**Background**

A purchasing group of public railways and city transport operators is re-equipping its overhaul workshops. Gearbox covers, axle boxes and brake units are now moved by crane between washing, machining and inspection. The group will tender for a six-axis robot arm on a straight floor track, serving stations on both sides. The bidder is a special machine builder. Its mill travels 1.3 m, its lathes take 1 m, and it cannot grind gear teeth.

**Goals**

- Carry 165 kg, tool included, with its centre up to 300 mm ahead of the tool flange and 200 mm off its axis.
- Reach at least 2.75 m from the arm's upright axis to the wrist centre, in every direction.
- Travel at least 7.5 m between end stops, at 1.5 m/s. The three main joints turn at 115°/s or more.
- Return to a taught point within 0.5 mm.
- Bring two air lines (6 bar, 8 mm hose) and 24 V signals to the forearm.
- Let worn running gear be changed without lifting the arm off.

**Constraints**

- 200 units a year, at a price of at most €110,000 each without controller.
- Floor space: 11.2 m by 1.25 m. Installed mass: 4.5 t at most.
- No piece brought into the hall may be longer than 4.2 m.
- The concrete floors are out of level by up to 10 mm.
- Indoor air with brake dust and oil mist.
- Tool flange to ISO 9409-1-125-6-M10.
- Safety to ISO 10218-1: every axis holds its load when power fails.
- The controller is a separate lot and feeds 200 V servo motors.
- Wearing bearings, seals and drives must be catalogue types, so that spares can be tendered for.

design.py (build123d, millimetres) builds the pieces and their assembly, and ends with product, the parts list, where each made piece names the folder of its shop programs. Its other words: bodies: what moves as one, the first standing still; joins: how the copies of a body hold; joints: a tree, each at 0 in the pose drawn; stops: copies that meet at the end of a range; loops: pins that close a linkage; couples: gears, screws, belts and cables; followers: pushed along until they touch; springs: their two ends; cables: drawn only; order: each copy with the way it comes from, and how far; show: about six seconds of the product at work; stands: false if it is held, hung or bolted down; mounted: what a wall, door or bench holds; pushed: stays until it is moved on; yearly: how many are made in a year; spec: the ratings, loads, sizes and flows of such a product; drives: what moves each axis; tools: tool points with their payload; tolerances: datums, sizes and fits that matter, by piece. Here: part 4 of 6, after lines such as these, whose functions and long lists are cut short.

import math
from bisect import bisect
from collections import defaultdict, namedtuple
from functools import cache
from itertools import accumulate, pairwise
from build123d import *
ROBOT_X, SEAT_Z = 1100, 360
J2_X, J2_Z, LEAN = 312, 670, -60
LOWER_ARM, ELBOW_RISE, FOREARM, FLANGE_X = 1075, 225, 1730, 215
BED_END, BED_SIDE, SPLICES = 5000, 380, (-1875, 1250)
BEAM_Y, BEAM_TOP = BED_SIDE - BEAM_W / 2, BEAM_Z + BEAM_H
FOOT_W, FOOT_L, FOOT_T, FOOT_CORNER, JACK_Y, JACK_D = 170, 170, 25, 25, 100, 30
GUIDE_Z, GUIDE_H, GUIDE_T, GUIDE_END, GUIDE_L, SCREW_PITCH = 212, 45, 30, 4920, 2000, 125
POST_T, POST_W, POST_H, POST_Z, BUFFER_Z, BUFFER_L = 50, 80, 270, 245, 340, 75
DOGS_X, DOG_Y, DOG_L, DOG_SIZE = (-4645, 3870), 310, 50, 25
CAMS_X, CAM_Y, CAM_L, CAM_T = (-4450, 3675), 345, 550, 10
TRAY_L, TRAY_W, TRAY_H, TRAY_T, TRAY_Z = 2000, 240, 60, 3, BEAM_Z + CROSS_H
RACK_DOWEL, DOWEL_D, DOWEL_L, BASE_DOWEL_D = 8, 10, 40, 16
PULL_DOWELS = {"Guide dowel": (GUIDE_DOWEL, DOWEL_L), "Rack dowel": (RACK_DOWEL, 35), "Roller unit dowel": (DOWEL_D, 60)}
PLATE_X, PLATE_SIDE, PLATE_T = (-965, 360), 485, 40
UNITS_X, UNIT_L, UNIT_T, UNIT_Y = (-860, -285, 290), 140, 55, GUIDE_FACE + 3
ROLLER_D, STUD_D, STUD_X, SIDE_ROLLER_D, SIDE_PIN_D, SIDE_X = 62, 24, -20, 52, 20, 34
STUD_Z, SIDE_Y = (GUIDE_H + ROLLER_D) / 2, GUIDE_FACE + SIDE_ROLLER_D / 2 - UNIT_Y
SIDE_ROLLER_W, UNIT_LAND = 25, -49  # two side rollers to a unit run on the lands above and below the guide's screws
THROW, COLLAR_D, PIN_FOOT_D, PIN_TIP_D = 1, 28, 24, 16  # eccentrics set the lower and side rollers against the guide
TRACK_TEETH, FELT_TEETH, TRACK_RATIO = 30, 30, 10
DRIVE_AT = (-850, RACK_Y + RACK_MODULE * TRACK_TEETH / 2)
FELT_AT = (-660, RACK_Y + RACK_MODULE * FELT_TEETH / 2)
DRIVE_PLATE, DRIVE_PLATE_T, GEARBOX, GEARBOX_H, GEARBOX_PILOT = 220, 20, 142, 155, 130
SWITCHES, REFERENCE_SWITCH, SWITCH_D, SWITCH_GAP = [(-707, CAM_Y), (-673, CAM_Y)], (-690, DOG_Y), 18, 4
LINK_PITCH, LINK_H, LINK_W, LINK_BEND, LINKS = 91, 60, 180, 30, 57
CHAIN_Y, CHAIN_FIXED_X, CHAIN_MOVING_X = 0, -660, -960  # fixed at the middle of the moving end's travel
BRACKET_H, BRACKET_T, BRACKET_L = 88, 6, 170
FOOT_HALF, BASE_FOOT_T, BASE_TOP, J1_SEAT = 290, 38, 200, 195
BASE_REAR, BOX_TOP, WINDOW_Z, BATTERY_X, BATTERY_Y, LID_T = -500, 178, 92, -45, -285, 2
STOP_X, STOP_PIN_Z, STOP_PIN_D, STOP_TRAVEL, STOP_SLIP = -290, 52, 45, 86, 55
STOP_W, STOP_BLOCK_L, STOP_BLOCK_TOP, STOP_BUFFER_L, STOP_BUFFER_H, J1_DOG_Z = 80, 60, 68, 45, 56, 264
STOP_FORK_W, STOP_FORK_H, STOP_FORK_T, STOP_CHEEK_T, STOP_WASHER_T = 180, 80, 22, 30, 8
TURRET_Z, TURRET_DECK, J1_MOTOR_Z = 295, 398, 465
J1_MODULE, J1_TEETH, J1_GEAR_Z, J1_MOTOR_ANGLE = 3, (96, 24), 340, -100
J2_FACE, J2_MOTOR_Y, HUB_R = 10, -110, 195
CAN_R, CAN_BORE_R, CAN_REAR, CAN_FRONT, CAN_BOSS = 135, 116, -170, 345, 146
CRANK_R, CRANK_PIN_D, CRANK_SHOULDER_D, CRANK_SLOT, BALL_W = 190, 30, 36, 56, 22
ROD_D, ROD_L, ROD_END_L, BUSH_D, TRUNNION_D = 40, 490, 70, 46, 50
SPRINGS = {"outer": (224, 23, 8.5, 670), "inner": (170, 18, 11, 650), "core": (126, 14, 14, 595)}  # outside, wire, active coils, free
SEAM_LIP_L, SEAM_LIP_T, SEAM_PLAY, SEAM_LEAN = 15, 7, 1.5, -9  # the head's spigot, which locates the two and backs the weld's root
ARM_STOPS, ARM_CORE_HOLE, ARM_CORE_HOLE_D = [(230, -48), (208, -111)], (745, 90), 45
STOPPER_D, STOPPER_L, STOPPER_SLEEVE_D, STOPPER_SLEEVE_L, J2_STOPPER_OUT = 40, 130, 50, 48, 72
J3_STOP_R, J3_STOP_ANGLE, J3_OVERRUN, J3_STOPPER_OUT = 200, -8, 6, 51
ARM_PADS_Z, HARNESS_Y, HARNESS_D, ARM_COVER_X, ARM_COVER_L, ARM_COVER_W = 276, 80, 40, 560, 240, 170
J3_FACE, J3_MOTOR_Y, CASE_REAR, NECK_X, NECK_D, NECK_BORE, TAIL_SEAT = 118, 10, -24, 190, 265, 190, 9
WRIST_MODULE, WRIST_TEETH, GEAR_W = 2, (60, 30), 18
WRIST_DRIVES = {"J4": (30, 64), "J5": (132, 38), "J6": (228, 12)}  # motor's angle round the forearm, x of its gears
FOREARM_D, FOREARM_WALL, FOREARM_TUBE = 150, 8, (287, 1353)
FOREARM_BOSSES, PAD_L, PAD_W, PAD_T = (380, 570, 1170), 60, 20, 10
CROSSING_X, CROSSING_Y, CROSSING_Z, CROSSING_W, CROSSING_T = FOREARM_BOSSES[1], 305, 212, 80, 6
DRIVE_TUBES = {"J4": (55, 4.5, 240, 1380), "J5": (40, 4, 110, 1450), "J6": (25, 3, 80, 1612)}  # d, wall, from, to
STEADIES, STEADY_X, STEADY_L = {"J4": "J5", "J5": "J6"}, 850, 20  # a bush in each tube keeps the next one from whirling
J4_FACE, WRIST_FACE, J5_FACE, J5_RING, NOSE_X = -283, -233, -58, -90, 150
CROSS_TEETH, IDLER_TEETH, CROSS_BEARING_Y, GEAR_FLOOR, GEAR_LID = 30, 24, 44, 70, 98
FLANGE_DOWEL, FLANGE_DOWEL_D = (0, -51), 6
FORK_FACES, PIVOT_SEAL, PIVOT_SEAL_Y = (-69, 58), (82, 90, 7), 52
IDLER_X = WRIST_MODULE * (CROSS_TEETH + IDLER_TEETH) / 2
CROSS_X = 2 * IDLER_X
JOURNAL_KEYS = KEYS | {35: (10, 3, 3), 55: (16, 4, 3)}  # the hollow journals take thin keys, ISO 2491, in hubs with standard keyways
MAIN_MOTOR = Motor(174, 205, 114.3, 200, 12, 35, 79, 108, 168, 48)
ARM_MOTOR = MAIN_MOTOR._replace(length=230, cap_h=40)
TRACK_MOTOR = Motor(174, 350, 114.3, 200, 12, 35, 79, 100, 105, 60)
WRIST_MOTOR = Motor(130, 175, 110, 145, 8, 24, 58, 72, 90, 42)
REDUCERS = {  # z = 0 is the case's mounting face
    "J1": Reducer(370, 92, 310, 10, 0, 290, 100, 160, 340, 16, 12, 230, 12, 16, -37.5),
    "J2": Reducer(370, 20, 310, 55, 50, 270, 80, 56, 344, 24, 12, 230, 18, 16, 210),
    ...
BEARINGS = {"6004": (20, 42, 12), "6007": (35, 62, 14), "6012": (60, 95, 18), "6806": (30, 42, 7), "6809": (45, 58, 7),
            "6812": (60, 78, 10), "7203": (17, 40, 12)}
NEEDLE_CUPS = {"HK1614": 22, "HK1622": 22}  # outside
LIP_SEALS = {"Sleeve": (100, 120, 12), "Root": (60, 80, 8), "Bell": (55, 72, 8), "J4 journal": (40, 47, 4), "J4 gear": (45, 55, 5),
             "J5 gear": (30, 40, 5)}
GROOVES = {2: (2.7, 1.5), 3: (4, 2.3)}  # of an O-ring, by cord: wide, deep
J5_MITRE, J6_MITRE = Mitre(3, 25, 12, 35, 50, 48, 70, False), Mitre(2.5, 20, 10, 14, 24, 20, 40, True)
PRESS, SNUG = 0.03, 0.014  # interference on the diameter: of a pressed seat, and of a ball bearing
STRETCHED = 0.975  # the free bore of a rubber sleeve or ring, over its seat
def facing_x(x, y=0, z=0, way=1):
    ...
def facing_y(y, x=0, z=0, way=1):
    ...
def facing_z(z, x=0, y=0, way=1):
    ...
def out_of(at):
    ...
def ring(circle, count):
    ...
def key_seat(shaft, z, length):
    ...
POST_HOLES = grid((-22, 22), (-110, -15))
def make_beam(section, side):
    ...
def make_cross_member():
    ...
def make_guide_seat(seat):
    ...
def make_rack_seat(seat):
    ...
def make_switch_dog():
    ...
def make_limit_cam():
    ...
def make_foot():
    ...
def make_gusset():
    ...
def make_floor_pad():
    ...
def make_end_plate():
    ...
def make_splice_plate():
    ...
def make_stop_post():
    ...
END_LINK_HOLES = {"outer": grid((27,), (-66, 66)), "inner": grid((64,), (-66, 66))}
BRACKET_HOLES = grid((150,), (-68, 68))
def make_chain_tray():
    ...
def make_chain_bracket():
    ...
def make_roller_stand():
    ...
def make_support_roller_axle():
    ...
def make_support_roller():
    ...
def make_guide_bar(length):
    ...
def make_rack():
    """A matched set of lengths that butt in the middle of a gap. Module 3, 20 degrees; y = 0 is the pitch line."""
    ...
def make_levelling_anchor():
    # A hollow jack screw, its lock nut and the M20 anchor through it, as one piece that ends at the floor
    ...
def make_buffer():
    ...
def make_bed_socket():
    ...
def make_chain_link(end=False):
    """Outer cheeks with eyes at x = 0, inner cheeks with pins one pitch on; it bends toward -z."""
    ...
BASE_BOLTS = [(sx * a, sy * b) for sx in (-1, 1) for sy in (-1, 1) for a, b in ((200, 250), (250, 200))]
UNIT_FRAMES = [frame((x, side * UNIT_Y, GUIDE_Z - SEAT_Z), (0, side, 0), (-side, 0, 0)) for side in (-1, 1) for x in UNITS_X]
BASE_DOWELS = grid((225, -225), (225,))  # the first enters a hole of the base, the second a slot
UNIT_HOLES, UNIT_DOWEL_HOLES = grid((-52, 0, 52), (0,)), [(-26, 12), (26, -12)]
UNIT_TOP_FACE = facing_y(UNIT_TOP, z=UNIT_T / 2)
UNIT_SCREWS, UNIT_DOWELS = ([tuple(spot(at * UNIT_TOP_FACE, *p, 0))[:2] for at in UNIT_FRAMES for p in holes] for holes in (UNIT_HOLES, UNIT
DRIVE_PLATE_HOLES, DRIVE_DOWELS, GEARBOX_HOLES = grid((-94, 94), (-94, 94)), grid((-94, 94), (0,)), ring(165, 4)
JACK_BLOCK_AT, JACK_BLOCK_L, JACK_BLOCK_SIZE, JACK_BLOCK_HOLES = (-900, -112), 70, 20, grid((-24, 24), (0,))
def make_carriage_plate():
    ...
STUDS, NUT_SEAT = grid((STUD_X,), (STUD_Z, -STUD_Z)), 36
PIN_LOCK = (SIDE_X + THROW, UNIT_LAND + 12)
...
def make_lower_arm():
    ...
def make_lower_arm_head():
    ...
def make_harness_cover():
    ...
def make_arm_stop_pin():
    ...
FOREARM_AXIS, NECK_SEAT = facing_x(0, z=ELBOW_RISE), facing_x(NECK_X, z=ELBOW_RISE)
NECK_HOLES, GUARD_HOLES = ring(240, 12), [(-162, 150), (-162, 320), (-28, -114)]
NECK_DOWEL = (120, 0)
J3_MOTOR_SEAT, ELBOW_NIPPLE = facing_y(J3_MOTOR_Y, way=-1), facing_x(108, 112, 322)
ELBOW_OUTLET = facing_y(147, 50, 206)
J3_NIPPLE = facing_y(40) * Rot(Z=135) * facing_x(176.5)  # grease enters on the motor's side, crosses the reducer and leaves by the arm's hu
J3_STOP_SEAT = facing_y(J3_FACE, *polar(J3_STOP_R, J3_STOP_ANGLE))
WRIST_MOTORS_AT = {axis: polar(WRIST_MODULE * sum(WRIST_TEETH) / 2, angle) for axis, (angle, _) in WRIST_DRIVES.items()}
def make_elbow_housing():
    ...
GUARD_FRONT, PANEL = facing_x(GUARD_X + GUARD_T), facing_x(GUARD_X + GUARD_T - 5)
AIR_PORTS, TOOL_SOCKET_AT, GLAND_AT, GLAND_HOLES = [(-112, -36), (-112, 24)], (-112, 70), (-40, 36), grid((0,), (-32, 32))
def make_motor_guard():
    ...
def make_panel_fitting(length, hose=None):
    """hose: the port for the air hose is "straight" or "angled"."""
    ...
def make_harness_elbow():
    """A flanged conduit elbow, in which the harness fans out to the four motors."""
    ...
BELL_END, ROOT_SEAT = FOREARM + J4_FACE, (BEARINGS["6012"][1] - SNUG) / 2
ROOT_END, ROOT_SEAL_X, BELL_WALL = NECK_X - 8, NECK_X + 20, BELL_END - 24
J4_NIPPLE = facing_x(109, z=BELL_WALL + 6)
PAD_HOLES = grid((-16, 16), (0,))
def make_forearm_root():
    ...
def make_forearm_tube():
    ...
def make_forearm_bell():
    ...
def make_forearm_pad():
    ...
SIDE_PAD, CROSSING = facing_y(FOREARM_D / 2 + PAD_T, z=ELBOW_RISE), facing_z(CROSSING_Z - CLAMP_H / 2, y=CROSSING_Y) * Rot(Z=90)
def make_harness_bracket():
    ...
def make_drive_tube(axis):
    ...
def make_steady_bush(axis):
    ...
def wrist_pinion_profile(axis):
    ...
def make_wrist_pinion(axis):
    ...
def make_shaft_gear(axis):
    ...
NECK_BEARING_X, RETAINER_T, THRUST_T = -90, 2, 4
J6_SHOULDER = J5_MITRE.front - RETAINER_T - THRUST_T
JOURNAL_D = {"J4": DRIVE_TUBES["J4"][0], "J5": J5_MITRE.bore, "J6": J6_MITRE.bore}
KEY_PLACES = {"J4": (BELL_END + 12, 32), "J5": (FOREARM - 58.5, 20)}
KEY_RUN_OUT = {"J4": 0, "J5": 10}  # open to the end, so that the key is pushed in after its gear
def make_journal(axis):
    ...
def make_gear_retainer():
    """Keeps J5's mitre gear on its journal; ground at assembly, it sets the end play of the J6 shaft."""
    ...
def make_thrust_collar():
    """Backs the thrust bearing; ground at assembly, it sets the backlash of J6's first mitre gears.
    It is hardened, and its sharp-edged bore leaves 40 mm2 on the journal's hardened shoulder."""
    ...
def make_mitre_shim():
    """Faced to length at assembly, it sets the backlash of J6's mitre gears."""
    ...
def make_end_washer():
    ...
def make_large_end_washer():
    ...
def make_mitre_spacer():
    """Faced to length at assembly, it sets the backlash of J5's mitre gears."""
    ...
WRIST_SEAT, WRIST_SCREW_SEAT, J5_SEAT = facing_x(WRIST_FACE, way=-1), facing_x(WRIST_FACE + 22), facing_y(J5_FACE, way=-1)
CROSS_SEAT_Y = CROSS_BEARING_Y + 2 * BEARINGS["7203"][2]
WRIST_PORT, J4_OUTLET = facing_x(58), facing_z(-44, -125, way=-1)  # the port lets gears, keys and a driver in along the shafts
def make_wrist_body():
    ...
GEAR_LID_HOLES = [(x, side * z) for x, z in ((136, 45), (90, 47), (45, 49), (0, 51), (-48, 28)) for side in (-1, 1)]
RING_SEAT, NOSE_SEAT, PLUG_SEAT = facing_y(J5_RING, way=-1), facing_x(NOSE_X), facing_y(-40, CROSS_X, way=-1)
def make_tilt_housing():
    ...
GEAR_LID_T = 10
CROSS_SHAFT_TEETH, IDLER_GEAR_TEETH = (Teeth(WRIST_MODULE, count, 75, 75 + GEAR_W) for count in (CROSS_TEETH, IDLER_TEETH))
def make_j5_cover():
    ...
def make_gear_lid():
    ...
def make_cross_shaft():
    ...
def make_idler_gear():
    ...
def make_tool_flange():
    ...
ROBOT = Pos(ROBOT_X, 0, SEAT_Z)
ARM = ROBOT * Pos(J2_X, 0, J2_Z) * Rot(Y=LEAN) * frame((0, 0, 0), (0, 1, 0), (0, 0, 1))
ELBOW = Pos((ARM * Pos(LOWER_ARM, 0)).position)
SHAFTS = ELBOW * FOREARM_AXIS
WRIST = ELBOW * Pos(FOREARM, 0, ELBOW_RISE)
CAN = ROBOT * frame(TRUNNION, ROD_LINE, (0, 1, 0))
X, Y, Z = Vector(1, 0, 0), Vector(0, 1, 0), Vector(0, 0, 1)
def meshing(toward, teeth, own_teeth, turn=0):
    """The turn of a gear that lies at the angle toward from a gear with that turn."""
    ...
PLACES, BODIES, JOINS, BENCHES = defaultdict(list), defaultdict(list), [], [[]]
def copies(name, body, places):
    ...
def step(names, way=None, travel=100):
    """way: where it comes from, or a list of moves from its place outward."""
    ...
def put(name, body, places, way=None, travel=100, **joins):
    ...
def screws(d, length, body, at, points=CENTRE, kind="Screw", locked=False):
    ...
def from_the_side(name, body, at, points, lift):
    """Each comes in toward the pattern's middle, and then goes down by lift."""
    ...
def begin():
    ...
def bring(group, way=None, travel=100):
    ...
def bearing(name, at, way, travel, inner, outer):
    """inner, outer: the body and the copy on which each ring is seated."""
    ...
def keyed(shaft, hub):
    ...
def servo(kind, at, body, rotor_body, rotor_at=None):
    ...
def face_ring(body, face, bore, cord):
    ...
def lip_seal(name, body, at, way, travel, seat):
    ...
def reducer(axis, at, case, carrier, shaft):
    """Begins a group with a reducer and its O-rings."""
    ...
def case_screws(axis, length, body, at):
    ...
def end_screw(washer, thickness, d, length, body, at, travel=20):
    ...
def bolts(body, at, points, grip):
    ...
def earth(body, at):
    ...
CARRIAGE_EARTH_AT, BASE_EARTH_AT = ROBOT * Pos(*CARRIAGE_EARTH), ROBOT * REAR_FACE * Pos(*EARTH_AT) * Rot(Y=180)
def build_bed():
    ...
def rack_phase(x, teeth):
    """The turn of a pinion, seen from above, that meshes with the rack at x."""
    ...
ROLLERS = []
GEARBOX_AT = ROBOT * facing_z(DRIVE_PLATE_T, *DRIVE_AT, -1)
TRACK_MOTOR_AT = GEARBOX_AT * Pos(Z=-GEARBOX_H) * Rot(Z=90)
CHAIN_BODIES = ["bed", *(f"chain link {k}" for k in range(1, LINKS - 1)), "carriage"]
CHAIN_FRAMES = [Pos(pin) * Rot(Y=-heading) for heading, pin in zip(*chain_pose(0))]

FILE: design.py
def build_carriage():
    begin()
    put("Carriage plate", "carriage", ROBOT * Pos(Z=-PLATE_T))
    for k, unit in enumerate(ROBOT * at for at in UNIT_FRAMES):
        begin()
        put("Roller housing", "carriage", unit)
        side = unit * facing_y(0, SIDE_X, SIDE_Y)
        for fixed, tyre, at, way in (("Cam follower stud", "Cam follower roller", unit * Pos(*STUDS[0]), -1),
                                     ("Eccentric follower stud", "Eccentric follower roller", unit * Pos(*STUDS[1]), -1),
                                     *(("Side roller hub", "Side roller", side * Pos(Z=up * SIDE_ROLLER_W / 2), 1) for up in (-1, 1))):
            ROLLERS.append(at)
            step(copies(fixed, "carriage", at) + copies(tyre, f"roller {len(ROLLERS)}", at), out_of(unit) * way, 60)
        put("Stud nut", "carriage", [unit * Pos(*p, NUT_SEAT) for p in STUDS], out_of(unit), 25)
        put("Eccentric pin", "carriage", side * Pos(THROW, 0), -Z, 130)
        put("Set screw, thread lock", "carriage", unit * Pos(*PIN_LOCK, UNIT_T - 0.03), out_of(unit), 25)
        bring(f"roller unit {k + 1}", -Z, 30)
    screws(16, 60, "carriage", ROBOT, UNIT_SCREWS, "Countersunk screw")
    # Each unit is lined up, then reamed with the plate. With its dowels drawn from above and its screws out, it slides off the guide sideways
    for k, unit in enumerate(UNIT_FRAMES):
        put("Roller unit dowel", "carriage", [ROBOT * unit * UNIT_TOP_FACE * Pos(*p, -18) for p in UNIT_DOWEL_HOLES], Z, 65, press=f"Roller housing-{k + 1}")
    put("Base dowel", "carriage", [ROBOT * Pos(*p, -22) for p in BASE_DOWELS], Z, 30, press="Carriage plate-1")
    put("Dowel", "carriage", [ROBOT * Pos(*DRIVE_AT) * Pos(*p, -21) for p in DRIVE_DOWELS], Z, 30, press="Carriage plate-1")
    bring("carriage", X, BED_END - ROBOT_X - PLATE_X[0])
    for way in (-1, 1):
        for side in (-1, 1):
            at = facing_x(way * BED_END, side * BEAM_Y, POST_Z, way)
            put("Stop post", "bed", at, X * way, 20)
            screws(16, 55, "bed", at * Pos(Z=POST_T - 17), POST_HOLES)
            put("Buffer", "bed", facing_x(way * BED_END, side * BEAM_Y, BUFFER_Z, -way), X * -way, 25)
    put("Felt pinion", "felt pinion", ROBOT * Pos(*FELT_AT, -PLATE_T) * Rot(Z=rack_phase(ROBOT_X + FELT_AT[0], FELT_TEETH)), [Y * 100, X * -400])
    put("Lubricator", "carriage", ROBOT * Pos(*FELT_AT, -PLATE_T), [Z * -56, Y * 60, X * -400])
    shaft = GEARBOX_AT * Rot(Z=-rack_phase(ROBOT_X + DRIVE_AT[0], TRACK_TEETH))
    begin()
    put("Gearbox plate", "carriage", ROBOT * Pos(*DRIVE_AT))
    step(copies("Gearbox case", "carriage", GEARBOX_AT) + copies("Gearbox output", "track pinion", shaft)
         + copies("Gearbox input", "track rotor", GEARBOX_AT * Rot(Z=90)), Z)
    screws(10, 25, "carriage", GEARBOX_AT * Pos(Z=DRIVE_PLATE_T - 10.5), GEARBOX_HOLES)
    put("Pinion spacer", "track pinion", shaft, -Z, 65)
    put("Track pinion", "track pinion", shaft, -Z, 65)
    end_screw("Large end washer", 5, 8, 25, "track pinion", shaft * Pos(Z=PINION_END))
    bring("track drive", Z, 120)
    screws(12, 40, "carriage", ROBOT * Pos(*DRIVE_AT, DRIVE_PLATE_T), DRIVE_PLATE_HOLES)
    jack = ROBOT * Pos(*JACK_BLOCK_AT, JACK_BLOCK_SIZE / 2)
    put("Jack block", "carriage", jack, Z, 30)
    screws(8, 35, "carriage", jack * Pos(Z=JACK_BLOCK_SIZE / 2), JACK_BLOCK_HOLES)
    put("Jack screw", "carriage", ROBOT * facing_y(DRIVE_AT[1] + DRIVE_PLATE / 2 + 40, JACK_BLOCK_AT[0], JACK_BLOCK_SIZE / 2), Y, 35)
    put("Jack nut", "carriage", jack * facing_y(JACK_BLOCK_SIZE / 2), Y, 20)
    keyed(servo("Track", TRACK_MOTOR_AT, "carriage", "track rotor"), "Gearbox input-1")
    motor_screws(TRACK_MOTOR, "carriage", TRACK_MOTOR_AT)
    put("Limit switch", "carriage", [ROBOT * Pos(*p) for p in SWITCHES], Z, 80)
    put("Reference switch", "carriage", ROBOT * Pos(*REFERENCE_SWITCH), Z, 65)
    earth("carriage", CARRIAGE_EARTH_AT)
    bracket = ROBOT * Pos(CHAIN_MOVING_X, CHAIN_Y)
    put("Chain bracket", "carriage", bracket * Rot(Z=90) * Pos(-LINK_W / 2, 0), Z)
    screws(10, 25, "carriage", bracket * Pos(Z=BRACKET_T), BRACKET_HOLES, locked=True)
    for body, at in zip(CHAIN_BODIES, CHAIN_FRAMES):
        name = "Chain link" if body.startswith("chain") else "Chain end link"
        BENCHES[0].append({"put": copies(name, body, at), "in_place": "opened"})
    bolts("bed", CHAIN_FRAMES[0] * facing_z(LINK_H / 2 - 6, way=-1), END_LINK_HOLES["outer"], 6 + TRAY_T)
    bolts("carriage", CHAIN_FRAMES[-1] * Pos(Z=6 - LINK_H / 2), END_LINK_HOLES["inner"], 6 + BRACKET_T)


def o_ring(kind, body, motor_at):
    put(f"{kind} O-ring", body, motor_at * Pos(Z=GROOVES[CORD][1] / 2), -out_of(motor_at), 10)


def motor_screws(motor, body, at):
    screws(motor.screw, 35 if motor.screw == 12 else 30, body, at * facing_z(-MOTOR_FLANGE, way=-1), ring(motor.circle, 4))


J1_MOTOR = ROBOT * J1_MOTOR_SEAT * Rot(X=180) * Rot(Z=-90)
J2_MOTOR = ROBOT * J2_MOTOR_SEAT * Rot(Y=180)
LID_INSIDE = ROBOT * BATTERY_FACE * Rot(Y=180)

def build_base():
    begin()
    put("Turret", "turret", ROBOT)
    lip_seal("Sleeve", "turret", ROBOT * Pos(Z=372), -Z, 100, "Turret-1")
    at = ROBOT * facing_z(TURRET_Z, way=-1)
    reducer("J1", at, "turret", "carriage", "J1 centre gear")
    put("Centre gear", "J1 centre gear", ROBOT * Pos(Z=J1_GEAR_Z), Z, 20)
    screws(8, 30, "J1 centre gear", ROBOT * Pos(Z=J1_GEAR_Z + 16), CENTRE_GEAR_HOLES, locked=True)
    bring("J1 gearing", -Z)
    case_screws("J1", 90, "turret", at)
    begin()
    put("Base", "carriage", ROBOT)
    put("Cable sleeve", "carriage", ROBOT, Z, 40, press="Base-1")
    stop = ROBOT * Pos(STOP_X, 0, BOX_TOP)
    begin()
    put("Stop fork", "carriage", stop)
    put("Stop block", "J1 stop", stop * facing_y(STOP_BLOCK_L / 2, z=STOP_PIN_Z, way=-1), Z, 70)
    buffers = put("Stop buffer", "carriage", [stop * facing_y(side * STOP_CHEEK_Y, z=STOP_PIN_Z, way=-side) for side in (-1, 1)], Z, 70)
    put("Stop pin", "carriage", stop * facing_y(0, z=STOP_PIN_Z), Y, 2 * STOP_END + 10, press=buffers)
    put("Set screw, thread lock", "carriage", [stop * STOP_LOCK * Pos(*p, 20 - (STOP_W - STOP_PIN_D) / 2) for p in STOP_LOCKS], -X, 25)
    bring("drag stop", Z, 40)
    put("Heavy washer M20", "carriage", [stop * Pos(*p, STOP_FORK_T) for p in STOP_HOLES], Z, 40)
    screws(20, 60, "carriage", stop * Pos(Z=STOP_FORK_T + STOP_WASHER_T), STOP_HOLES)
    put("Screw plug", "carriage", ROBOT * J1_DRAIN, Y, 16)
    bring("base", -Z, 220)
    screws(16, 55, "carriage", ROBOT * facing_z(168, way=-1), hub_holes("J1"))
    bring("base and turret", Z, 700)
    from_the_side("Washer M20", "carriage", ROBOT * Pos(Z=BASE_FOOT_T), BASE_BOLTS, 20)
    from_the_side("Screw M20x70", "carriage", ROBOT * Pos(Z=BASE_FOOT_T + 3), BASE_BOLTS, 75)
    rear = ROBOT * REAR_FACE
    begin()
    put("Connector plate", "carriage", rear)
    earth("carriage", BASE_EARTH_AT)
    for p in SOCKETS:
        put("Base connector", "carriage", rear * Pos(*p, CONNECTOR_PLATE_T), -X, 30)
        screws(4, 10, "carriage", rear * Pos(*p, CONNECTOR_PLATE_T + 5), SOCKET_HOLES)
    put("Air coupling", "carriage", [rear * Pos(*p, CONNECTOR_PLATE_T) for p in AIR_INLETS], -X, 30)
    bring("connector plate", -X, 30)
    screws(6, 16, "carriage", rear * Pos(Z=CONNECTOR_PLATE_T), REAR_HOLES)
    holder, board = LID_INSIDE * Pos(0, HOLDER_Z), LID_INSIDE * Pos(0, BOARD_Z)
    begin()
    put("Battery lid", "carriage", ROBOT * BATTERY_FACE)
    put("Cell holder", "carriage", holder, Y, 20)
    screws(3, 6, "carriage", holder * Pos(Z=3), HOLDER_HOLES)
    put("Cell", "carriage", [holder * facing_y(-CELL_L / 2, x, 2 + CELL_D / 2) for x in CELLS_X], Y, 30, snap="Cell holder-1")
    put("Board spacer", "carriage", [board * Pos(*p) for p in BOARD_HOLES], Y, 20)
    put("Backup board", "carriage", board * Pos(Z=STANDOFF_H), Y, 30)
    screws(3, 12, "carriage", board * Pos(Z=STANDOFF_H + 1.6), BOARD_HOLES)
    bring("battery box", -Y, 60)
    screws(6, 12, "carriage", ROBOT * BATTERY_FACE * Pos(Z=BATTERY_LID_T), LID_HOLES, locked=True)
    o_ring("Main", "turret", J1_MOTOR)
    for at in TURRET_PLUGS:
        put("Screw plug", "turret", ROBOT * at, out_of(at), 14)
    shaft = ROBOT * J1_MOTOR_SEAT * Rot(Z=meshing(J1_MOTOR_ANGLE, *J1_TEETH)) * Rot(X=180)
    begin()
    servo("Main", J1_MOTOR, "turret", "J1 rotor", shaft)
    put("J1 pinion", "J1 rotor", shaft, -Z, 75)
    end_screw("Large end washer", 5, 8, 70, "J1 rotor", shaft * Pos(Z=J1_PINION_TEETH.z1))
    bring("J1 motor", Z, 150)
    motor_screws(MAIN_MOTOR, "turret", J1_MOTOR)


def stopper(body, tip, casting):
    pin = put("Arm stop pin", body, tip * Pos(Z=-STOPPER_L), out_of(tip), 85, press=casting)
    put("Stop sleeve", body, tip * Pos(Z=-STOPPER_SLEEVE_L), out_of(tip), 55, press=pin)


def build_shoulder():
    reducer("J2", ROBOT * J2_SEAT, "turret", "lower arm", "J2 rotor")
    bring("J2 gearing", Y, 120)
    screws(12, 90, "turret", ROBOT * J2_SCREW_SEAT, case_holes("J2"), "Painted screw")
    o_ring("Main", "turret", J2_MOTOR)
    keyed(servo("Arm", J2_MOTOR, "turret", "J2 rotor", ROBOT * facing_y(J2_MOTOR_Y, J2_X, J2_Z)), "J2 reducer input-1")
    motor_screws(ARM_MOTOR, "turret", J2_MOTOR)
    begin()
    put("Lower arm", "lower arm", ARM)
    # The seam is gouged to a 60 degree V down to the spigot, welded full, ground flush and stress-relieved; it is drawn filled
    put("Lower arm head", "lower arm", ARM, Plane(ARM * Rot(Z=SEAM_LEAN)).x_dir, 30, weld="Lower arm-1")
    for p in ARM_STOPS:
        stopper("lower arm", ARM * ARM_STOP_SEAT * Pos(*p, J2_STOPPER_OUT), "Lower arm-1")
    put("Crank spacer", "lower arm", ARM * CRANK_SEAT * Pos(Z=-CRANK_SHOULDER - BALL_W - CRANK_SPACER_L), Y, 90)
    bring("lower arm", Y, 320)
    screws(16, 55, "lower arm", ARM * Pos(Z=J2_HUB_Z + HUB_WEB), hub_holes("J2"))
    # The balancer is closed under a press. With the lower arm upright, its rod is jacked out by 5 until the crank pin slides in;
    along, plate = out_of(CAN), CAN * Pos(Z=SPRING_START)
    begin()
    put("Balancer rod", "balancer rod", plate * Pos(Z=5))
    put("Spring plate", "balancer rod", plate, -along, 20)
    screws(20, 50, "balancer rod", plate * facing_z(PISTON[0][1], way=-1), locked=True)
    for which in SPRINGS:
        put(f"{which.title()} spring", "balancer", CAN * Pos(Z=spring_ends(which)[0]), along, ROD_L + 10)
    put("Balancer lid", "balancer", CAN * Pos(Z=CAN_FRONT), along, 220)
    put("Rod bush", "balancer", CAN * Pos(Z=CAN_FRONT + CAN_LID_T - 60), along, 220, press="Balancer lid-1")
    put("Balancer can", "balancer", CAN, -along, 400)
    screws(8, 30, "balancer", CAN * Pos(Z=CAN_FRONT + CAN_LID_T - 8), CAN_HOLES)
    eye = CAN * Pos(Z=ROD_LINE.length)
    step(copies("Rod end", "balancer rod", eye) + copies("Rod end ball", "lower arm", eye * facing_x(0)), along, 45)
    for side in (-1, 1):
        put("Trunnion bush", "balancer", CAN * facing_x(side * CAN_BOSS, way=-side), Y * side, 25, press="Balancer can-1")
    put("Balancer plug", "balancer", CAN * CAN_JACK, -along, 20)
    bring("balancer", -along, 700)
    for ear in EARS:
        put("Trunnion pin", "turret", ROBOT * ear, out_of(ear), 70)
        screws(8, 25, "turret", ROBOT * ear * Pos(Z=10), TRUNNION_HOLES, locked=True)
        put("Grease nipple", "turret", ROBOT * ear * Pos(Z=10), out_of(ear), 12)
    put("Crank pin", "lower arm", ARM * CRANK_SEAT, Y, 110)
    screws(8, 20, "lower arm", ARM * CRANK_SEAT * Pos(Z=8), CRANK_PIN_HOLES, locked=True)


J3_MOTOR = ELBOW * J3_MOTOR_SEAT * Rot(Y=180)
WRIST_MOTORS = {axis: SHAFTS * Pos(*WRIST_MOTORS_AT[axis], CASE_REAR) * Rot(Z=turn) for axis, turn in (("J4", 0), ("J5", -90), ("J6", -90))}
SHAFT_FRAMES = {"J4": SHAFTS, "J5": SHAFTS * Rot(Z=180), "J6": SHAFTS}


def drive_shaft(axis):
    body, at = f"{axis} shaft", SHAFT_FRAMES[axis]
    tube = put(f"{axis} drive tube", body, at)
    if axis in STEADIES:
        put(f"{axis} steady bush", body, at * Pos(Z=STEADY_X), X, 800, glue=tube)  # retaining compound
    put(f"{axis} journal", body, at, X, 20, weld=tube)  # butt welds, dressed flush; the shaft is then straightened
    gear = put(f"{axis} shaft gear", body, at, -X, 20, weld=tube)
    if axis in STEADIES:
        lip_seal(f"{axis} gear", body, at * Pos(Z=WRIST_DRIVES[axis][1] + 11), -X, 20, gear)
    return body, gear


def journal_key(axis, way, travel):
    (wide, sunk, proud), (z, length) = JOURNAL_KEYS[JOURNAL_D[axis]], KEY_PLACES[axis]
    at = SHAFT_FRAMES[axis] * key_seat(JOURNAL_D[axis], z, length).at
    held = {} if KEY_RUN_OUT[axis] else {"press": f"{axis} journal-1"}  # in an open seat it is shut in by its gear and the washer ahead
    put(f"Key {wide}x{sunk + proud}x{length}", f"{axis} shaft", at, way, travel, **held)


def build_elbow():
    at = ELBOW * facing_y(J3_FACE)
    begin()
    put("Elbow housing", "forearm", ELBOW)
    reducer("J3", at, "forearm", "lower arm", "J3 rotor")
    bring("J3 gearing", Y, 120)
    case_screws("J3", 40, "forearm", at)
    stopper("forearm", ELBOW * J3_STOP_SEAT * Pos(Z=J3_STOPPER_OUT), "Elbow housing-1")
    o_ring("Main", "forearm", J3_MOTOR)
    put("Screw plug", "forearm", ELBOW * ELBOW_OUTLET, Y, 12)
    keyed(servo("Arm", J3_MOTOR, "forearm", "J3 rotor", ELBOW * facing_y(J3_MOTOR_Y)), "J3 reducer input-1")
    motor_screws(ARM_MOTOR, "forearm", J3_MOTOR)
    bring("elbow", -Y, 130)
    screws(16, 55, "lower arm", ARM * Pos(LOWER_ARM, 0, J3_HUB_Z + HUB_WEB), hub_holes("J3"))
    face_ring("forearm", ELBOW * NECK_SEAT, NECK_BORE, CORD)
    put("Dowel", "forearm", ELBOW * NECK_SEAT * Pos(*NECK_DOWEL, -28), X, 35, press="Elbow housing-1")
    begin()
    tube = put("Forearm tube", "forearm", SHAFTS)
    put("Forearm root", "forearm", SHAFTS, -X, 20, weld=tube)
    put("Forearm bell", "forearm", SHAFTS, X, 20, weld=tube)
    put("Forearm pad", "forearm", [ELBOW * Pos(x, 0, ELBOW_RISE + (FOREARM_D + PAD_T) / 2) for x in FOREARM_BOSSES], Z, 20, weld=tube)
    put("Forearm pad", "forearm", ELBOW * Pos(CROSSING_X, -PAD_T / 2) * SIDE_PAD, Y, 20, weld=tube)
    lip_seal("Root", "forearm", SHAFTS * Pos(Z=ROOT_SEAL_X), -X, 40, "Forearm root-1")
    begin()
    outer = drive_shaft("J4")
    bearing("6012", SHAFTS * Pos(Z=NECK_X - 4), X, 1310, outer, ("forearm", "Forearm root-1"))
    begin()
    middle = drive_shaft("J5")
    bearing("6809", SHAFTS * Pos(Z=WRIST_DRIVES["J4"][1]), X, FOREARM, middle, outer)
    put("Needle bearing HK1614", "J5 shaft", SHAFTS * Pos(Z=FOREARM - J5_MITRE.front - 15), X, 20, press="J5 journal-1")
    begin()
    inner = drive_shaft("J6")
    bearing("6806", SHAFTS * Pos(Z=WRIST_DRIVES["J5"][1]), X, FOREARM, inner, middle)
    bearing("6004", SHAFTS * Pos(Z=TAIL_SEAT - BEARINGS["6004"][2]), -X, 20, inner, ("forearm", "Elbow housing-1"))
    put("J6 thrust washer", "J6 shaft", SHAFTS * Pos(Z=DRIVE_TUBES["J6"][3] + 8), X, 95)
    bring("inner shaft", -X, FOREARM)
    bring("middle shaft", -X, FOREARM)
    lip_seal("J4 journal", "J4 shaft", SHAFTS * Pos(Z=BELL_END + 36), X, 230, "J4 journal-1")
    bring("nested shafts", -X, FOREARM)
    lip_seal("Bell", "forearm", SHAFTS * Pos(Z=BELL_WALL - LIP_SEALS["Bell"][2]), X, 300, "Forearm bell-1")
    journal_key("J4", Y, 10)
    bring("forearm", X, 220)
    screws(12, 40, "forearm", SHAFTS * Pos(Z=NECK_X + 22), NECK_HOLES)
    for axis, length in (("J4", 70), ("J5", 45), ("J6", 20)):
        shaft = SHAFTS * Pos(*WRIST_MOTORS_AT[axis], CASE_REAR) * Rot(Z=meshing(WRIST_DRIVES[axis][0], *WRIST_TEETH))
        o_ring("Wrist", "forearm", WRIST_MOTORS[axis])
        begin()
        servo("Wrist", WRIST_MOTORS[axis], "forearm", f"{axis} rotor", shaft)
        put(f"{axis} pinion", f"{axis} rotor", shaft, X, 55)
        end_screw("End washer", 5, 8, length, f"{axis} rotor", shaft * Pos(Z=wrist_pinion_profile(axis)[-1][1]))
        bring(f"{axis} motor", -X, 130)
        motor_screws(WRIST_MOTOR, "forearm", WRIST_MOTORS[axis])
    put("Motor guard", "forearm", ELBOW, X, 220)
    screws(8, 25, "forearm", ELBOW * GUARD_FRONT, GUARD_HOLES, locked=True)
    put("Angled air coupling", "forearm", [ELBOW * PANEL * Pos(*p) for p in AIR_PORTS], X, 30)
    put("Tool socket", "forearm", ELBOW * GUARD_FRONT * Pos(*TOOL_SOCKET_AT), X, 20)
    put("Harness elbow", "forearm", ELBOW * GUARD_FRONT * Pos(*GLAND_AT), X, 32)
    screws(6, 16, "forearm", ELBOW * GUARD_FRONT * Pos(*GLAND_AT, 6), GLAND_HOLES)


def fit_cross_shaft(body, at, housing):
    begin()
    shaft = put("Cross shaft", body, at)
    for y in (CROSS_SEAT_Y - BEARINGS["7203"][2], CROSS_BEARING_Y):
        bearing("7203", at * Pos(Z=y), -Y, 50, (body, shaft), housing)
    put("Mitre shim", body, at * Pos(Z=J6_MITRE.back), -Y, 30)
    bring(body, Y, 80)
    put("Thrust bearing", body, at * Pos(Z=CROSS_SHAFT_TEETH.z1), Y, 20)  # leads the mitre's thrust into the gear lid
    put("Washer M5", body, at * facing_z(J6_MITRE.front, way=-1), [Y * -15, X * 60] if housing[0] == "tilt" else -Y)
    screws(5, 12, body, at * facing_z(J6_MITRE.front - 2, way=-1), locked=True)


def build_wrist():
    at = WRIST * facing_x(J4_FACE)
    reducer("J4", at, "forearm", "wrist", "J4 shaft")
    bring("J4 gearing", X, 290)
    keyed("J4 journal-1", "J4 reducer input-1")
    case_screws("J4", 50, "forearm", at)
    begin()
    put("Wrist body", "wrist", WRIST)
    bearing("6007", WRIST * facing_x(NECK_BEARING_X), -X, 170, ("J5 shaft", "J5 journal-1"), ("wrist", "Wrist body-1"))
    put("Circlip", "wrist", WRIST * facing_x(NECK_BEARING_X, way=-1), -X, 160, snap="Wrist body-1")
    put("Screw plug", "wrist", WRIST * J4_OUTLET, -Z, 15)
    bring("wrist body", X, 230)
    from_the_side("Screw M10x40", "wrist", WRIST * WRIST_SCREW_SEAT, hub_holes("J4"), 48)
    put("Mitre spacer", "J5 shaft", WRIST * facing_x(NECK_BEARING_X + BEARINGS["6007"][2]), X, 150)
    put("J5 mitre gear", "J5 shaft", WRIST * facing_x(0, way=-1), [X * 50, Y * -110])
    journal_key("J5", X, 140)
    put("Gear retainer", "J5 shaft", WRIST * facing_x(-J5_MITRE.front), X, 120)
    put("J6 thrust bearing", "J6 shaft", WRIST * facing_x(-J6_SHOULDER, way=-1), X, 120)
    put("Thrust collar", "J6 shaft", WRIST * facing_x(-J6_SHOULDER), X, 120)
    put("J6 mitre gear", "J6 shaft", WRIST * facing_x(0, way=-1) * Rot(Z=180), X, 120)
    end_screw("Washer M5", 2, 5, 12, "J6 shaft", WRIST * facing_x(-J6_MITRE.front), 90)
    put("Sealing cap", "wrist", WRIST * WRIST_PORT, X, 20, press="Wrist body-1")
    put("J5 pivot seal", "wrist", WRIST * facing_y(PIVOT_SEAL_Y), Y, 25, press="Wrist body-1")
    first = 180 / J6_MITRE.teeth
    idler = meshing(0, CROSS_TEETH, IDLER_TEETH, first)
    inner, outer = (WRIST * facing_y(0, x) * Rot(Z=first) for x in (0, CROSS_X))
    put("Tilt housing", "tilt", WRIST, [Y * 10.5, X * 190])
    bearing("6812", WRIST * facing_y(FORK_FACES[1]), Y, 45, ("wrist", "Wrist body-1"), ("tilt", "Tilt housing-1"))
    put("J6 mitre gear", "first cross shaft", inner, [X * 16, Y * -135])
    fit_cross_shaft("first cross shaft", inner, ("wrist", "Wrist body-1"))
    put("J6 mitre gear", "second cross shaft", outer, [Y * -26, X * 80])
    fit_cross_shaft("second cross shaft", outer, ("tilt", "Tilt housing-1"))
    put("Screw plug", "tilt", WRIST * PLUG_SEAT, -Y, 65)
    put("Idler pin", "tilt", WRIST * facing_y(FORK_FACES[1], IDLER_X), Y, 45, press="Tilt housing-1")
    put("Idler gear", "idler", WRIST * facing_y(0, IDLER_X) * Rot(Z=idler), Y, 30)
    put("Needle bearing HK1622", "idler", WRIST * facing_y(73, IDLER_X), Y, 30, press="Idler gear-1")
    lid = WRIST * facing_y(GEAR_LID)
    put("Gear lid", "tilt", lid, Y, 20, glue="Tilt housing-1")  # anaerobic flange sealant
    screws(6, 16, "tilt", lid * Pos(Z=GEAR_LID_T - 4), GEAR_LID_HOLES)
    put("Grease nipple", "tilt", lid * Pos(-25, 0, GEAR_LID_T), Y, 10)
    at = WRIST * RING_SEAT
    reducer("J5", at, "tilt", "wrist", "J5 input")
    put("J5 mitre gear", "J5 input", WRIST * facing_y(0, way=-1), Y, 30)
    end_screw("End washer", 5, 8, 20, "J5 input", WRIST * facing_y(-J5_MITRE.front))
    bring("J5 gearing", -Y, 80)
    screws(10, 65, "wrist", at * Pos(Z=REDUCERS["J5"].face - 14), hub_holes("J5"))
    cover = at * Pos(Z=REDUCERS["J5"].flange)
    put("J5 cover", "tilt", cover, -Y, 35)
    screws(8, 35, "tilt", cover * Pos(Z=12), case_holes("J5"), "Painted screw")
    put("Screw plug", "tilt", cover * Pos(Z=41), -Y, 12)
    at = WRIST * NOSE_SEAT
    reducer("J6", at, "tilt", "flange", "J6 input")
    put("J6 mitre gear", "J6 input", WRIST * facing_x(CROSS_X), -X, 25)
    end_screw("Washer M5", 2, 5, 12, "J6 input", WRIST * facing_x(CROSS_X + J6_MITRE.front, way=-1))
    bring("J6 gearing", X, 40)
    case_screws("J6", 40, "tilt", at)
    put("Flange dowel", "flange", WRIST * facing_x(FLANGE_X - 25, *FLANGE_DOWEL), X, 15, press="J6 reducer carrier-1")
    put("Tool flange", "flange", WRIST * facing_x(FLANGE_X), X, 15)
    screws(8, 20, "flange", WRIST * facing_x(FLANGE_X - 9), hub_holes("J6"), locked=True)


def dress():
    bracket = ELBOW * Pos(CROSSING_X, 0)
    put("Harness bracket", "forearm", bracket * Pos(-CROSSING_W / 2, 0), Y, 20)
    put("Washer M8", "forearm", [bracket * SIDE_PAD * Pos(*p, CROSSING_T) for p in PAD_HOLES], Y, 20)
    screws(8, 16, "forearm", bracket * SIDE_PAD * Pos(Z=CROSSING_T + 1.6), PAD_HOLES, locked=True)
    for body, at in (("turret", ROBOT * TURRET_CLAMP), *(("lower arm", ARM * seat) for seat in ARM_CLAMP_SEATS), ("forearm", bracket * CROSSING)):
        put("Harness clamp", body, at, out_of(at), 20)
        screws(8, 60, body, at * Pos(Z=CLAMP_H), CLAMP_HOLES)
    put("Screw plug", "lower arm", [ARM * cut.at * Pos(*p) for cut in HUB_PLUGS.values() for p in cut.points], Y, 12)
    put("Harness cover", "lower arm", ARM * ARM_COVER_SEAT * Pos(-ARM_COVER_L / 2, 0), Y, 60)
    screws(6, 12, "lower arm", ARM * ARM_COVER_SEAT * Pos(Z=LID_T), ARM_COVER_HOLES, locked=True)
    put("Screw plug", "lower arm", [ARM * seat for seat in HUB_VENTS.values()], Y, 16)
    for body, at in (*(("turret", ROBOT * seat) for seat in TURRET_NIPPLES), ("forearm", ELBOW * J3_NIPPLE),
                     ("forearm", ELBOW * ELBOW_NIPPLE), ("forearm", SHAFTS * J4_NIPPLE)):
        put("Grease nipple", body, at, out_of(at), 12)


for stage in (build_bed, build_carriage, build_base, build_shoulder, build_elbow, build_wrist, dress):
    stage()

if __name__ == "__main__":
    floor_pad = make_floor_pad()
    near_left_beam = make_beam("left", -1)
    cross_member = make_cross_member()
    far_left_beam = make_beam("left", 1)
    rack_seat_left_a = make_rack_seat("left A")
    rack_seat_left_b = make_rack_seat("left B")
    rack_seat_left_c = make_rack_seat("left C")
    switch_dog = make_switch_dog()
    limit_cam = make_limit_cam()
    guide_seat_left_a = make_guide_seat("left A")
    guide_seat_left_b = make_guide_seat("left B")
    guide_seat_left_c = make_guide_seat("left C")
    end_plate = make_end_plate()
    foot = make_foot()
    gusset = make_gusset()
    levelling_anchor = make_levelling_anchor()
    near_middle_beam = make_beam("middle", -1)
    far_middle_beam = make_beam("middle", 1)
    rack_seat_middle_a = make_rack_seat("middle A")
    rack_seat_middle_b = make_rack_seat("middle B")
    rack_seat_middle_c = make_rack_seat("middle C")
    guide_seat_middle_a = make_guide_seat("middle A")
    guide_seat_middle_b = make_guide_seat("middle B")
    guide_seat_middle_c = make_guide_seat("middle C")
    near_right_beam = make_beam("right", -1)
    far_right_beam = make_beam("right", 1)
    rack_seat_right_a = make_rack_seat("right A")
    rack_seat_right_b = make_rack_seat("right B")
    rack_seat_right_c = make_rack_seat("right C")
    guide_seat_right_a = make_guide_seat("right A")
    guide_seat_right_b = make_guide_seat("right B")
    guide_seat_right_c = make_guide_seat("right C")
    chain_tray = make_chain_tray()
    washer_m6 = make_sleeve(6.4, 18, 1.6)
    screw_m6x16 = make_cap_screw(6, 16)
    earth_lug = make_earth_lug()
    screw_m6x8 = make_cap_screw(6, 8)
    splice_plate = make_splice_plate()
    screw_m10x20 = make_cap_screw(10, 20)
    guide_bar = make_guide_bar(GUIDE_L)
    short_guide_bar = make_guide_bar(GUIDE_L - SCREW_PITCH)
    screw_m10x30 = make_cap_screw(10, 30)
    rack = make_rack()
    screw_m8x30 = make_cap_screw(8, 30)
    rack_dowel = make_pull_dowel(*PULL_DOWELS["Rack dowel"])
    guide_dowel = make_pull_dowel(*PULL_DOWELS["Guide dowel"])
    bed_socket = make_bed_socket()
    screw_m6x20 = make_cap_screw(6, 20)
    lock_nut = make_lock_nut()
    roller_stand = make_roller_stand()
    support_roller_axle = make_support_roller_axle()
    support_roller = make_support_roller()
    screw_m8x16_thread_lock = make_cap_screw(8, 16)
    carriage_plate = make_carriage_plate()
    roller_housing = make_roller_housing()
    dowel = make_dowel(DOWEL_D, DOWEL_L)
    roller_unit_dowel = make_pull_dowel(*PULL_DOWELS["Roller unit dowel"])
    cam_follower_stud = make_follower_stud()
    cam_follower_roller = make_follower_roller()
    eccentric_follower_stud = make_follower_stud(eccentric=True)
    eccentric_follower_roller = make_follower_roller()
    side_roller_hub = make_side_roller_hub()
    side_roller = make_side_roller()
    stud_nut = make_nut(STUD_D, 36, 12)
    eccentric_pin = make_eccentric_pin()
    set_screw_thread_lock = make_set_screw(10, 20)
    countersunk_screw_m16x60 = make_countersunk_screw(16, 60)
    base_dowel = make_dowel(BASE_DOWEL_D, DOWEL_L)
    stop_post = make_stop_post()
    screw_m16x55 = make_cap_screw(16, 55)
    buffer = make_buffer()
    felt_pinion = make_felt_pinion()
    lubricator = make_lubricator()
    gearbox_plate = make_gearbox_plate()
    gearbox_case = make_gearbox_case()
    gearbox_output = make_gearbox_output()
    gearbox_input = make_gearbox_input()
    screw_m10x25 = make_cap_screw(10, 25)
    pinion_spacer = make_pinion_spacer()
    track_pinion = make_track_pinion()
    large_end_washer = make_large_end_washer()
    screw_m8x25_thread_lock = make_cap_screw(8, 25)
    screw_m12x40 = make_cap_screw(12, 40)
    jack_block = make_jack_block()
    screw_m8x35 = make_cap_screw(8, 35)
    jack_screw = make_set_screw(10, 40)
    jack_nut = make_nut(10, 16, 8.4)
    track_motor_stator = make_motor_stator(TRACK_MOTOR)
    track_motor_brake = make_motor_brake(TRACK_MOTOR)
    track_motor_encoder = make_motor_encoder(TRACK_MOTOR)
    track_motor_cap = make_motor_cap(TRACK_MOTOR)
    track_motor_rotor = make_motor_rotor(TRACK_MOTOR)
    screw_m12x35 = make_cap_screw(12, 35)
    limit_switch = make_switch(CAM_T)
    reference_switch = make_switch(DOG_SIZE)
    chain_bracket = make_chain_bracket()
    screw_m10x25_thread_lock = make_cap_screw(10, 25)
    chain_end_link = make_chain_link(end=True)
    chain_link = make_chain_link()
    turret = make_turret()
    sleeve_seal = make_sleeve(*LIP_SEALS["Sleeve"])
    j1_reducer_case = make_reducer_case("J1")
    j1_reducer_carrier = make_reducer_carrier("J1")
    j1_reducer_input = make_reducer_input("J1")
    o_ring_310x3 = make_o_ring(310, 3)
    o_ring_140x3 = make_o_ring(140, 3)
    centre_gear = make_centre_gear()
    screw_m8x30_thread_lock = make_cap_screw(8, 30)
    screw_m12x90 = make_cap_screw(12, 90)
    base = make_base()
    cable_sleeve = make_cable_sleeve()
    stop_fork = make_stop_fork()
    stop_block = make_stop_block()
    stop_buffer = make_stop_buffer()
    stop_pin = make_stop_pin()
    heavy_washer_m20 = make_sleeve(21, 44, STOP_WASHER_T)
    screw_m20x60 = make_cap_screw(20, 60)
    screw_plug = make_set_screw(12, 10)
    washer_m20 = make_sleeve(21, 37, 3)
    screw_m20x70 = make_cap_screw(20, 70)
    connector_plate = make_connector_plate()
    base_connector = make_base_connector()
    screw_m4x10 = make_cap_screw(4, 10)
    air_coupling = make_panel_fitting(44, "straight")
    battery_lid = make_battery_lid()
    cell_holder = make_cell_holder()
    screw_m3x6 = make_cap_screw(3, 6)
    cell = make_cell()
    board_spacer = make_sleeve(3.2, 6, STANDOFF_H)
    backup_board = make_backup_board()
    screw_m3x12 = make_cap_screw(3, 12)
    screw_m6x12_thread_lock = make_cap_screw(6, 12)
    main_o_ring = make_o_ring(math.ceil(MAIN_MOTOR.pilot), CORD)
    main_motor_stator = make_motor_stator(MAIN_MOTOR)
    main_motor_brake = make_motor_brake(MAIN_MOTOR)
    main_motor_encoder = make_motor_encoder(MAIN_MOTOR)
    main_motor_cap = make_motor_cap(MAIN_MOTOR)
    main_motor_rotor = make_motor_rotor(MAIN_MOTOR)
    j1_pinion = make_j1_pinion()
    screw_m8x70_thread_lock = make_cap_screw(8, 70)
    j2_reducer_case = make_reducer_case("J2")
    j2_reducer_carrier = make_reducer_carrier("J2")
    j2_reducer_input = make_reducer_input("J2")
    o_ring_195x3 = make_o_ring(195, 3)
    painted_screw_m12x90 = make_cap_screw(12, 90)
    lower_arm = make_lower_arm()
    lower_arm_head = make_lower_arm_head()
    arm_stop_pin = make_arm_stop_pin()

    stop_sleeve = make_sleeve(STRETCHED * STOPPER_D, STOPPER_SLEEVE_D, STOPPER_SLEEVE_L)
    crank_spacer = make_crank_spacer()
    balancer_rod = make_balancer_rod()
    spring_plate = make_spring_plate()
    screw_m20x50_thread_lock = make_cap_screw(20, 50)
    outer_spring = make_spring("outer")
    inner_spring = make_spring("inner")
    core_spring = make_spring("core")
    balancer_lid = make_balancer_lid()
    rod_bush = make_sleeve(ROD_D + 0.08, BUSH_D + 3 * PRESS, 60)
    balancer_can = make_balancer_can()
    balancer_plug = make_set_screw(JACK_D, 12)
    rod_end = make_rod_end()
    rod_end_ball = make_rod_end_ball()
    trunnion_bush = make_sleeve(ROD_D, TRUNNION_D + 2 * PRESS, 20)
    trunnion_pin = make_trunnion_pin()
    grease_nipple = make_grease_nipple()
    crank_pin = make_crank_pin()
    screw_m8x20_thread_lock = make_cap_screw(8, 20)
    elbow_housing = make_elbow_housing()
    j3_reducer_case = make_reducer_case("J3")
    j3_reducer_carrier = make_reducer_carrier("J3")
    j3_reducer_input = make_reducer_input("J3")
    o_ring_290x3 = make_o_ring(290, 3)
    o_ring_155x3 = make_o_ring(155, 3)
    arm_motor_stator = make_motor_stator(ARM_MOTOR)
    arm_motor_brake = make_motor_brake(ARM_MOTOR)
    arm_motor_encoder = make_motor_encoder(ARM_MOTOR)
    arm_motor_cap = make_motor_cap(ARM_MOTOR)
    arm_motor_rotor = make_motor_rotor(ARM_MOTOR)
    o_ring_190x3 = make_o_ring(190, 3)
    forearm_tube = make_forearm_tube()
    forearm_root = make_forearm_root()
    forearm_bell = make_forearm_bell()
    forearm_pad = make_forearm_pad()
    root_seal = make_sleeve(*LIP_SEALS["Root"])
    j4_drive_tube = make_drive_tube("J4")
    j4_steady_bush = make_steady_bush("J4")
    j4_journal = make_journal("J4")
    j4_shaft_gear = make_shaft_gear("J4")
    j4_gear_seal = make_sleeve(*LIP_SEALS["J4 gear"])
    bearing_6012_inner = make_bearing_ring("6012", inner=True)
    bearing_6012_outer = make_bearing_ring("6012", inner=False)
    j5_drive_tube = make_drive_tube("J5")
    j5_steady_bush = make_steady_bush("J5")
    j5_journal = make_journal("J5")
    j5_shaft_gear = make_shaft_gear("J5")
    j5_gear_seal = make_sleeve(*LIP_SEALS["J5 gear"])
    bearing_6809_inner = make_bearing_ring("6809", inner=True)
    bearing_6809_outer = make_bearing_ring("6809", inner=False)
    needle_bearing_hk1614 = make_sleeve(16, NEEDLE_CUPS["HK1614"], 14)
    j6_drive_tube = make_drive_tube("J6")
    j6_journal = make_journal("J6")
    j6_shaft_gear = make_shaft_gear("J6")
    bearing_6806_inner = make_bearing_ring("6806", inner=True)
    bearing_6806_outer = make_bearing_ring("6806", inner=False)
    bearing_6004_inner = make_bearing_ring("6004", inner=True)
    bearing_6004_outer = make_bearing_ring("6004", inner=False)
    j6_thrust_washer = make_sleeve(16.1, 24.9, 1.95)
    j4_journal_seal = make_sleeve(*LIP_SEALS["J4 journal"])
    bell_seal = make_sleeve(*LIP_SEALS["Bell"])
    key_16x7x32 = make_key(55, 32)
    wrist_o_ring = make_o_ring(WRIST_MOTOR.pilot, CORD)
    wrist_motor_stator = make_motor_stator(WRIST_MOTOR)
    wrist_motor_brake = make_motor_brake(WRIST_MOTOR)
    wrist_motor_encoder = make_motor_encoder(WRIST_MOTOR)
    wrist_motor_cap = make_motor_cap(WRIST_MOTOR)
    wrist_motor_rotor = make_motor_rotor(WRIST_MOTOR)
    j4_pinion = make_wrist_pinion("J4")
    end_washer = make_end_washer()
    j5_pinion = make_wrist_pinion("J5")
    screw_m8x45_thread_lock = make_cap_screw(8, 45)
    j6_pinion = make_wrist_pinion("J6")
    motor_guard = make_motor_guard()
    angled_air_coupling = make_panel_fitting(44, "angled")
    tool_socket = make_panel_fitting(32)
    harness_elbow = make_harness_elbow()
    j4_reducer_case = make_reducer_case("J4")
    j4_reducer_carrier = make_reducer_carrier("J4")
    j4_reducer_input = make_reducer_input("J4")
    o_ring_170x3 = make_o_ring(170, 3)
    o_ring_105x3 = make_o_ring(105, 3)
    screw_m10x50 = make_cap_screw(10, 50)
    wrist_body = make_wrist_body()
    bearing_6007_inner = make_bearing_ring("6007", inner=True)
    bearing_6007_outer = make_bearing_ring("6007", inner=False)
    circlip = make_circlip()
    screw_m10x40 = make_cap_screw(10, 40)
    mitre_spacer = make_mitre_spacer()
    j5_mitre_gear = make_mitre_gear(J5_MITRE)
    key_10x6x20 = make_key(35, 20)
    gear_retainer = make_gear_retainer()
    j6_thrust_bearing = make_sleeve(16.05, 29, THRUST_T - 0.05)
    thrust_collar = make_thrust_collar()
    j6_mitre_gear = make_mitre_gear(J6_MITRE)
    washer_m5 = make_sleeve(5.5, 18, 2)
    screw_m5x12_thread_lock = make_cap_screw(5, 12)
    sealing_cap = make_sealing_cap()
    j5_pivot_seal = make_sleeve(STRETCHED * PIVOT_SEAL[0], *PIVOT_SEAL[1:])
    tilt_housing = make_tilt_housing()
    bearing_6812_inner = make_bearing_ring("6812", inner=True)
    bearing_6812_outer = make_bearing_ring("6812", inner=False)
    cross_shaft = make_cross_shaft()
    bearing_7203_inner = make_bearing_ring("7203", inner=True)
    bearing_7203_outer = make_bearing_ring("7203", inner=False)
    mitre_shim = make_mitre_shim()
    thrust_bearing = make_sleeve(10, 24, 4.95)
    idler_pin = make_dowel(16, 40)
    idler_gear = make_idler_gear()
    needle_bearing_hk1622 = make_sleeve(16.04, NEEDLE_CUPS["HK1622"], 22)
    gear_lid = make_gear_lid()
    j5_reducer_case = make_reducer_case("J5")
    j5_reducer_carrier = make_reducer_carrier("J5")
    j5_reducer_input = make_reducer_input("J5")
    o_ring_130x2 = make_o_ring(130, 2)
    screw_m10x65 = make_cap_screw(10, 65)
    j5_cover = make_j5_cover()
    painted_screw_m8x35 = make_cap_screw(8, 35)
    j6_reducer_case = make_reducer_case("J6")
    j6_reducer_carrier = make_reducer_carrier("J6")
    j6_reducer_input = make_reducer_input("J6")
    o_ring_75x3 = make_o_ring(75, 3)
    screw_m8x40 = make_cap_screw(8, 40)
    tool_flange = make_tool_flange()
    flange_dowel = make_dowel(FLANGE_DOWEL_D, 16)
    harness_clamp = make_harness_clamp()
    screw_m8x60 = make_cap_screw(8, 60)
    harness_cover = make_harness_cover()
    harness_bracket = make_harness_bracket()
    washer_m8 = make_sleeve(8.4, 16, 1.6)
    assembly = Compound(children=[
        *[at * floor_pad for at in PLACES["Floor pad"]],  # Floor pad
        *[at * near_left_beam for at in PLACES["Near left beam"]],  # Near left beam
        *[at * cross_member for at in PLACES["Cross member"]],  # Cross member
        *[at * far_left_beam for at in PLACES["Far left beam"]],  # Far left beam
        *[at * rack_seat_left_a for at in PLACES["Rack seat left A"]],  # Rack seat left A
        *[at * rack_seat_left_b for at in PLACES["Rack seat left B"]],  # Rack seat left B
        *[at * rack_seat_left_c for at in PLACES["Rack seat left C"]],  # Rack seat left C
        *[at * switch_dog for at in PLACES["Switch dog"]],  # Switch dog
        *[at * limit_cam for at in PLACES["Limit cam"]],  # Limit cam
        *[at * guide_seat_left_a for at in PLACES["Guide seat left A"]],  # Guide seat left A
        *[at * guide_seat_left_b for at in PLACES["Guide seat left B"]],  # Guide seat left B
        *[at * guide_seat_left_c for at in PLACES["Guide seat left C"]],  # Guide seat left C
        *[at * end_plate for at in PLACES["End plate"]],  # End plate
        *[at * foot for at in PLACES["Foot"]],  # Foot
        *[at * gusset for at in PLACES["Gusset"]],  # Gusset
        *[at * levelling_anchor for at in PLACES["Levelling anchor"]],  # Levelling anchor
        *[at * near_middle_beam for at in PLACES["Near middle beam"]],  # Near middle beam
        *[at * far_middle_beam for at in PLACES["Far middle beam"]],  # Far middle beam
        *[at * rack_seat_middle_a for at in PLACES["Rack seat middle A"]],  # Rack seat middle A
        *[at * rack_seat_middle_b for at in PLACES["Rack seat middle B"]],  # Rack seat middle B
        *[at * rack_seat_middle_c for at in PLACES["Rack seat middle C"]],  # Rack seat middle C
        *[at * guide_seat_middle_a for at in PLACES["Guide seat middle A"]],  # Guide seat middle A
        *[at * guide_seat_middle_b for at in PLACES["Guide seat middle B"]],  # Guide seat middle B
        *[at * guide_seat_middle_c for at in PLACES["Guide seat middle C"]],  # Guide seat middle C
        *[at * near_right_beam for at in PLACES["Near right beam"]],  # Near right beam
        *[at * far_right_beam for at in PLACES["Far right beam"]],  # Far right beam
        *[at * rack_seat_right_a for at in PLACES["Rack seat right A"]],  # Rack seat right A
        *[at * rack_seat_right_b for at in PLACES["Rack seat right B"]],  # Rack seat right B
        *[at * rack_seat_right_c for at in PLACES["Rack seat right C"]],  # Rack seat right C
        *[at * guide_seat_right_a for at in PLACES["Guide seat right A"]],  # Guide seat right A
        *[at * guide_seat_right_b for at in PLACES["Guide seat right B"]],  # Guide seat right B
        *[at * guide_seat_right_c for at in PLACES["Guide seat right C"]],  # Guide seat right C
        *[at * chain_tray for at in PLACES["Chain tray"]],  # Chain tray
        *[at * washer_m6 for at in PLACES["Washer M6"]],  # Washer M6
        *[at * screw_m6x16 for at in PLACES["Screw M6x16"]],  # Screw M6x16
        *[at * earth_lug for at in PLACES["Earth lug"]],  # Earth lug
        *[at * screw_m6x8 for at in PLACES["Screw M6x8"]],  # Screw M6x8
        *[at * splice_plate for at in PLACES["Splice plate"]],  # Splice plate
        *[at * screw_m10x20 for at in PLACES["Screw M10x20"]],  # Screw M10x20
        *[at * guide_bar for at in PLACES["Guide bar"]],  # Guide bar
        *[at * short_guide_bar for at in PLACES["Short guide bar"]],  # Short guide bar
        *[at * screw_m10x30 for at in PLACES["Screw M10x30"]],  # Screw M10x30
        *[at * rack for at in PLACES["Rack"]],  # Rack
        *[at * screw_m8x30 for at in PLACES["Screw M8x30"]],  # Screw M8x30
        *[at * rack_dowel for at in PLACES["Rack dowel"]],  # Rack dowel
        *[at * guide_dowel for at in PLACES["Guide dowel"]],  # Guide dowel
        *[at * bed_socket for at in PLACES["Bed socket"]],  # Bed socket
        *[at * screw_m6x20 for at in PLACES["Screw M6x20"]],  # Screw M6x20
        *[at * lock_nut for at in PLACES["Lock nut"]],  # Lock nut
        *[at * roller_stand for at in PLACES["Roller stand"]],  # Roller stand
        *[at * support_roller_axle for at in PLACES["Support roller axle"]],  # Support roller axle
        *[at * support_roller for at in PLACES["Support roller"]],  # Support roller
        *[at * screw_m8x16_thread_lock for at in PLACES["Screw M8x16, thread lock"]],  # Screw M8x16, thread lock
        *[at * carriage_plate for at in PLACES["Carriage plate"]],  # Carriage plate
        *[at * roller_housing for at in PLACES["Roller housing"]],  # Roller housing
        *[at * dowel for at in PLACES["Dowel"]],  # Dowel
        *[at * roller_unit_dowel for at in PLACES["Roller unit dowel"]],  # Roller unit dowel
        *[at * cam_follower_stud for at in PLACES["Cam follower stud"]],  # Cam follower stud
        *[at * cam_follower_roller for at in PLACES["Cam follower roller"]],  # Cam follower roller
        *[at * eccentric_follower_stud for at in PLACES["Eccentric follower stud"]],  # Eccentric follower stud
        *[at * eccentric_follower_roller for at in PLACES["Eccentric follower roller"]],  # Eccentric follower roller
        *[at * side_roller_hub for at in PLACES["Side roller hub"]],  # Side roller hub
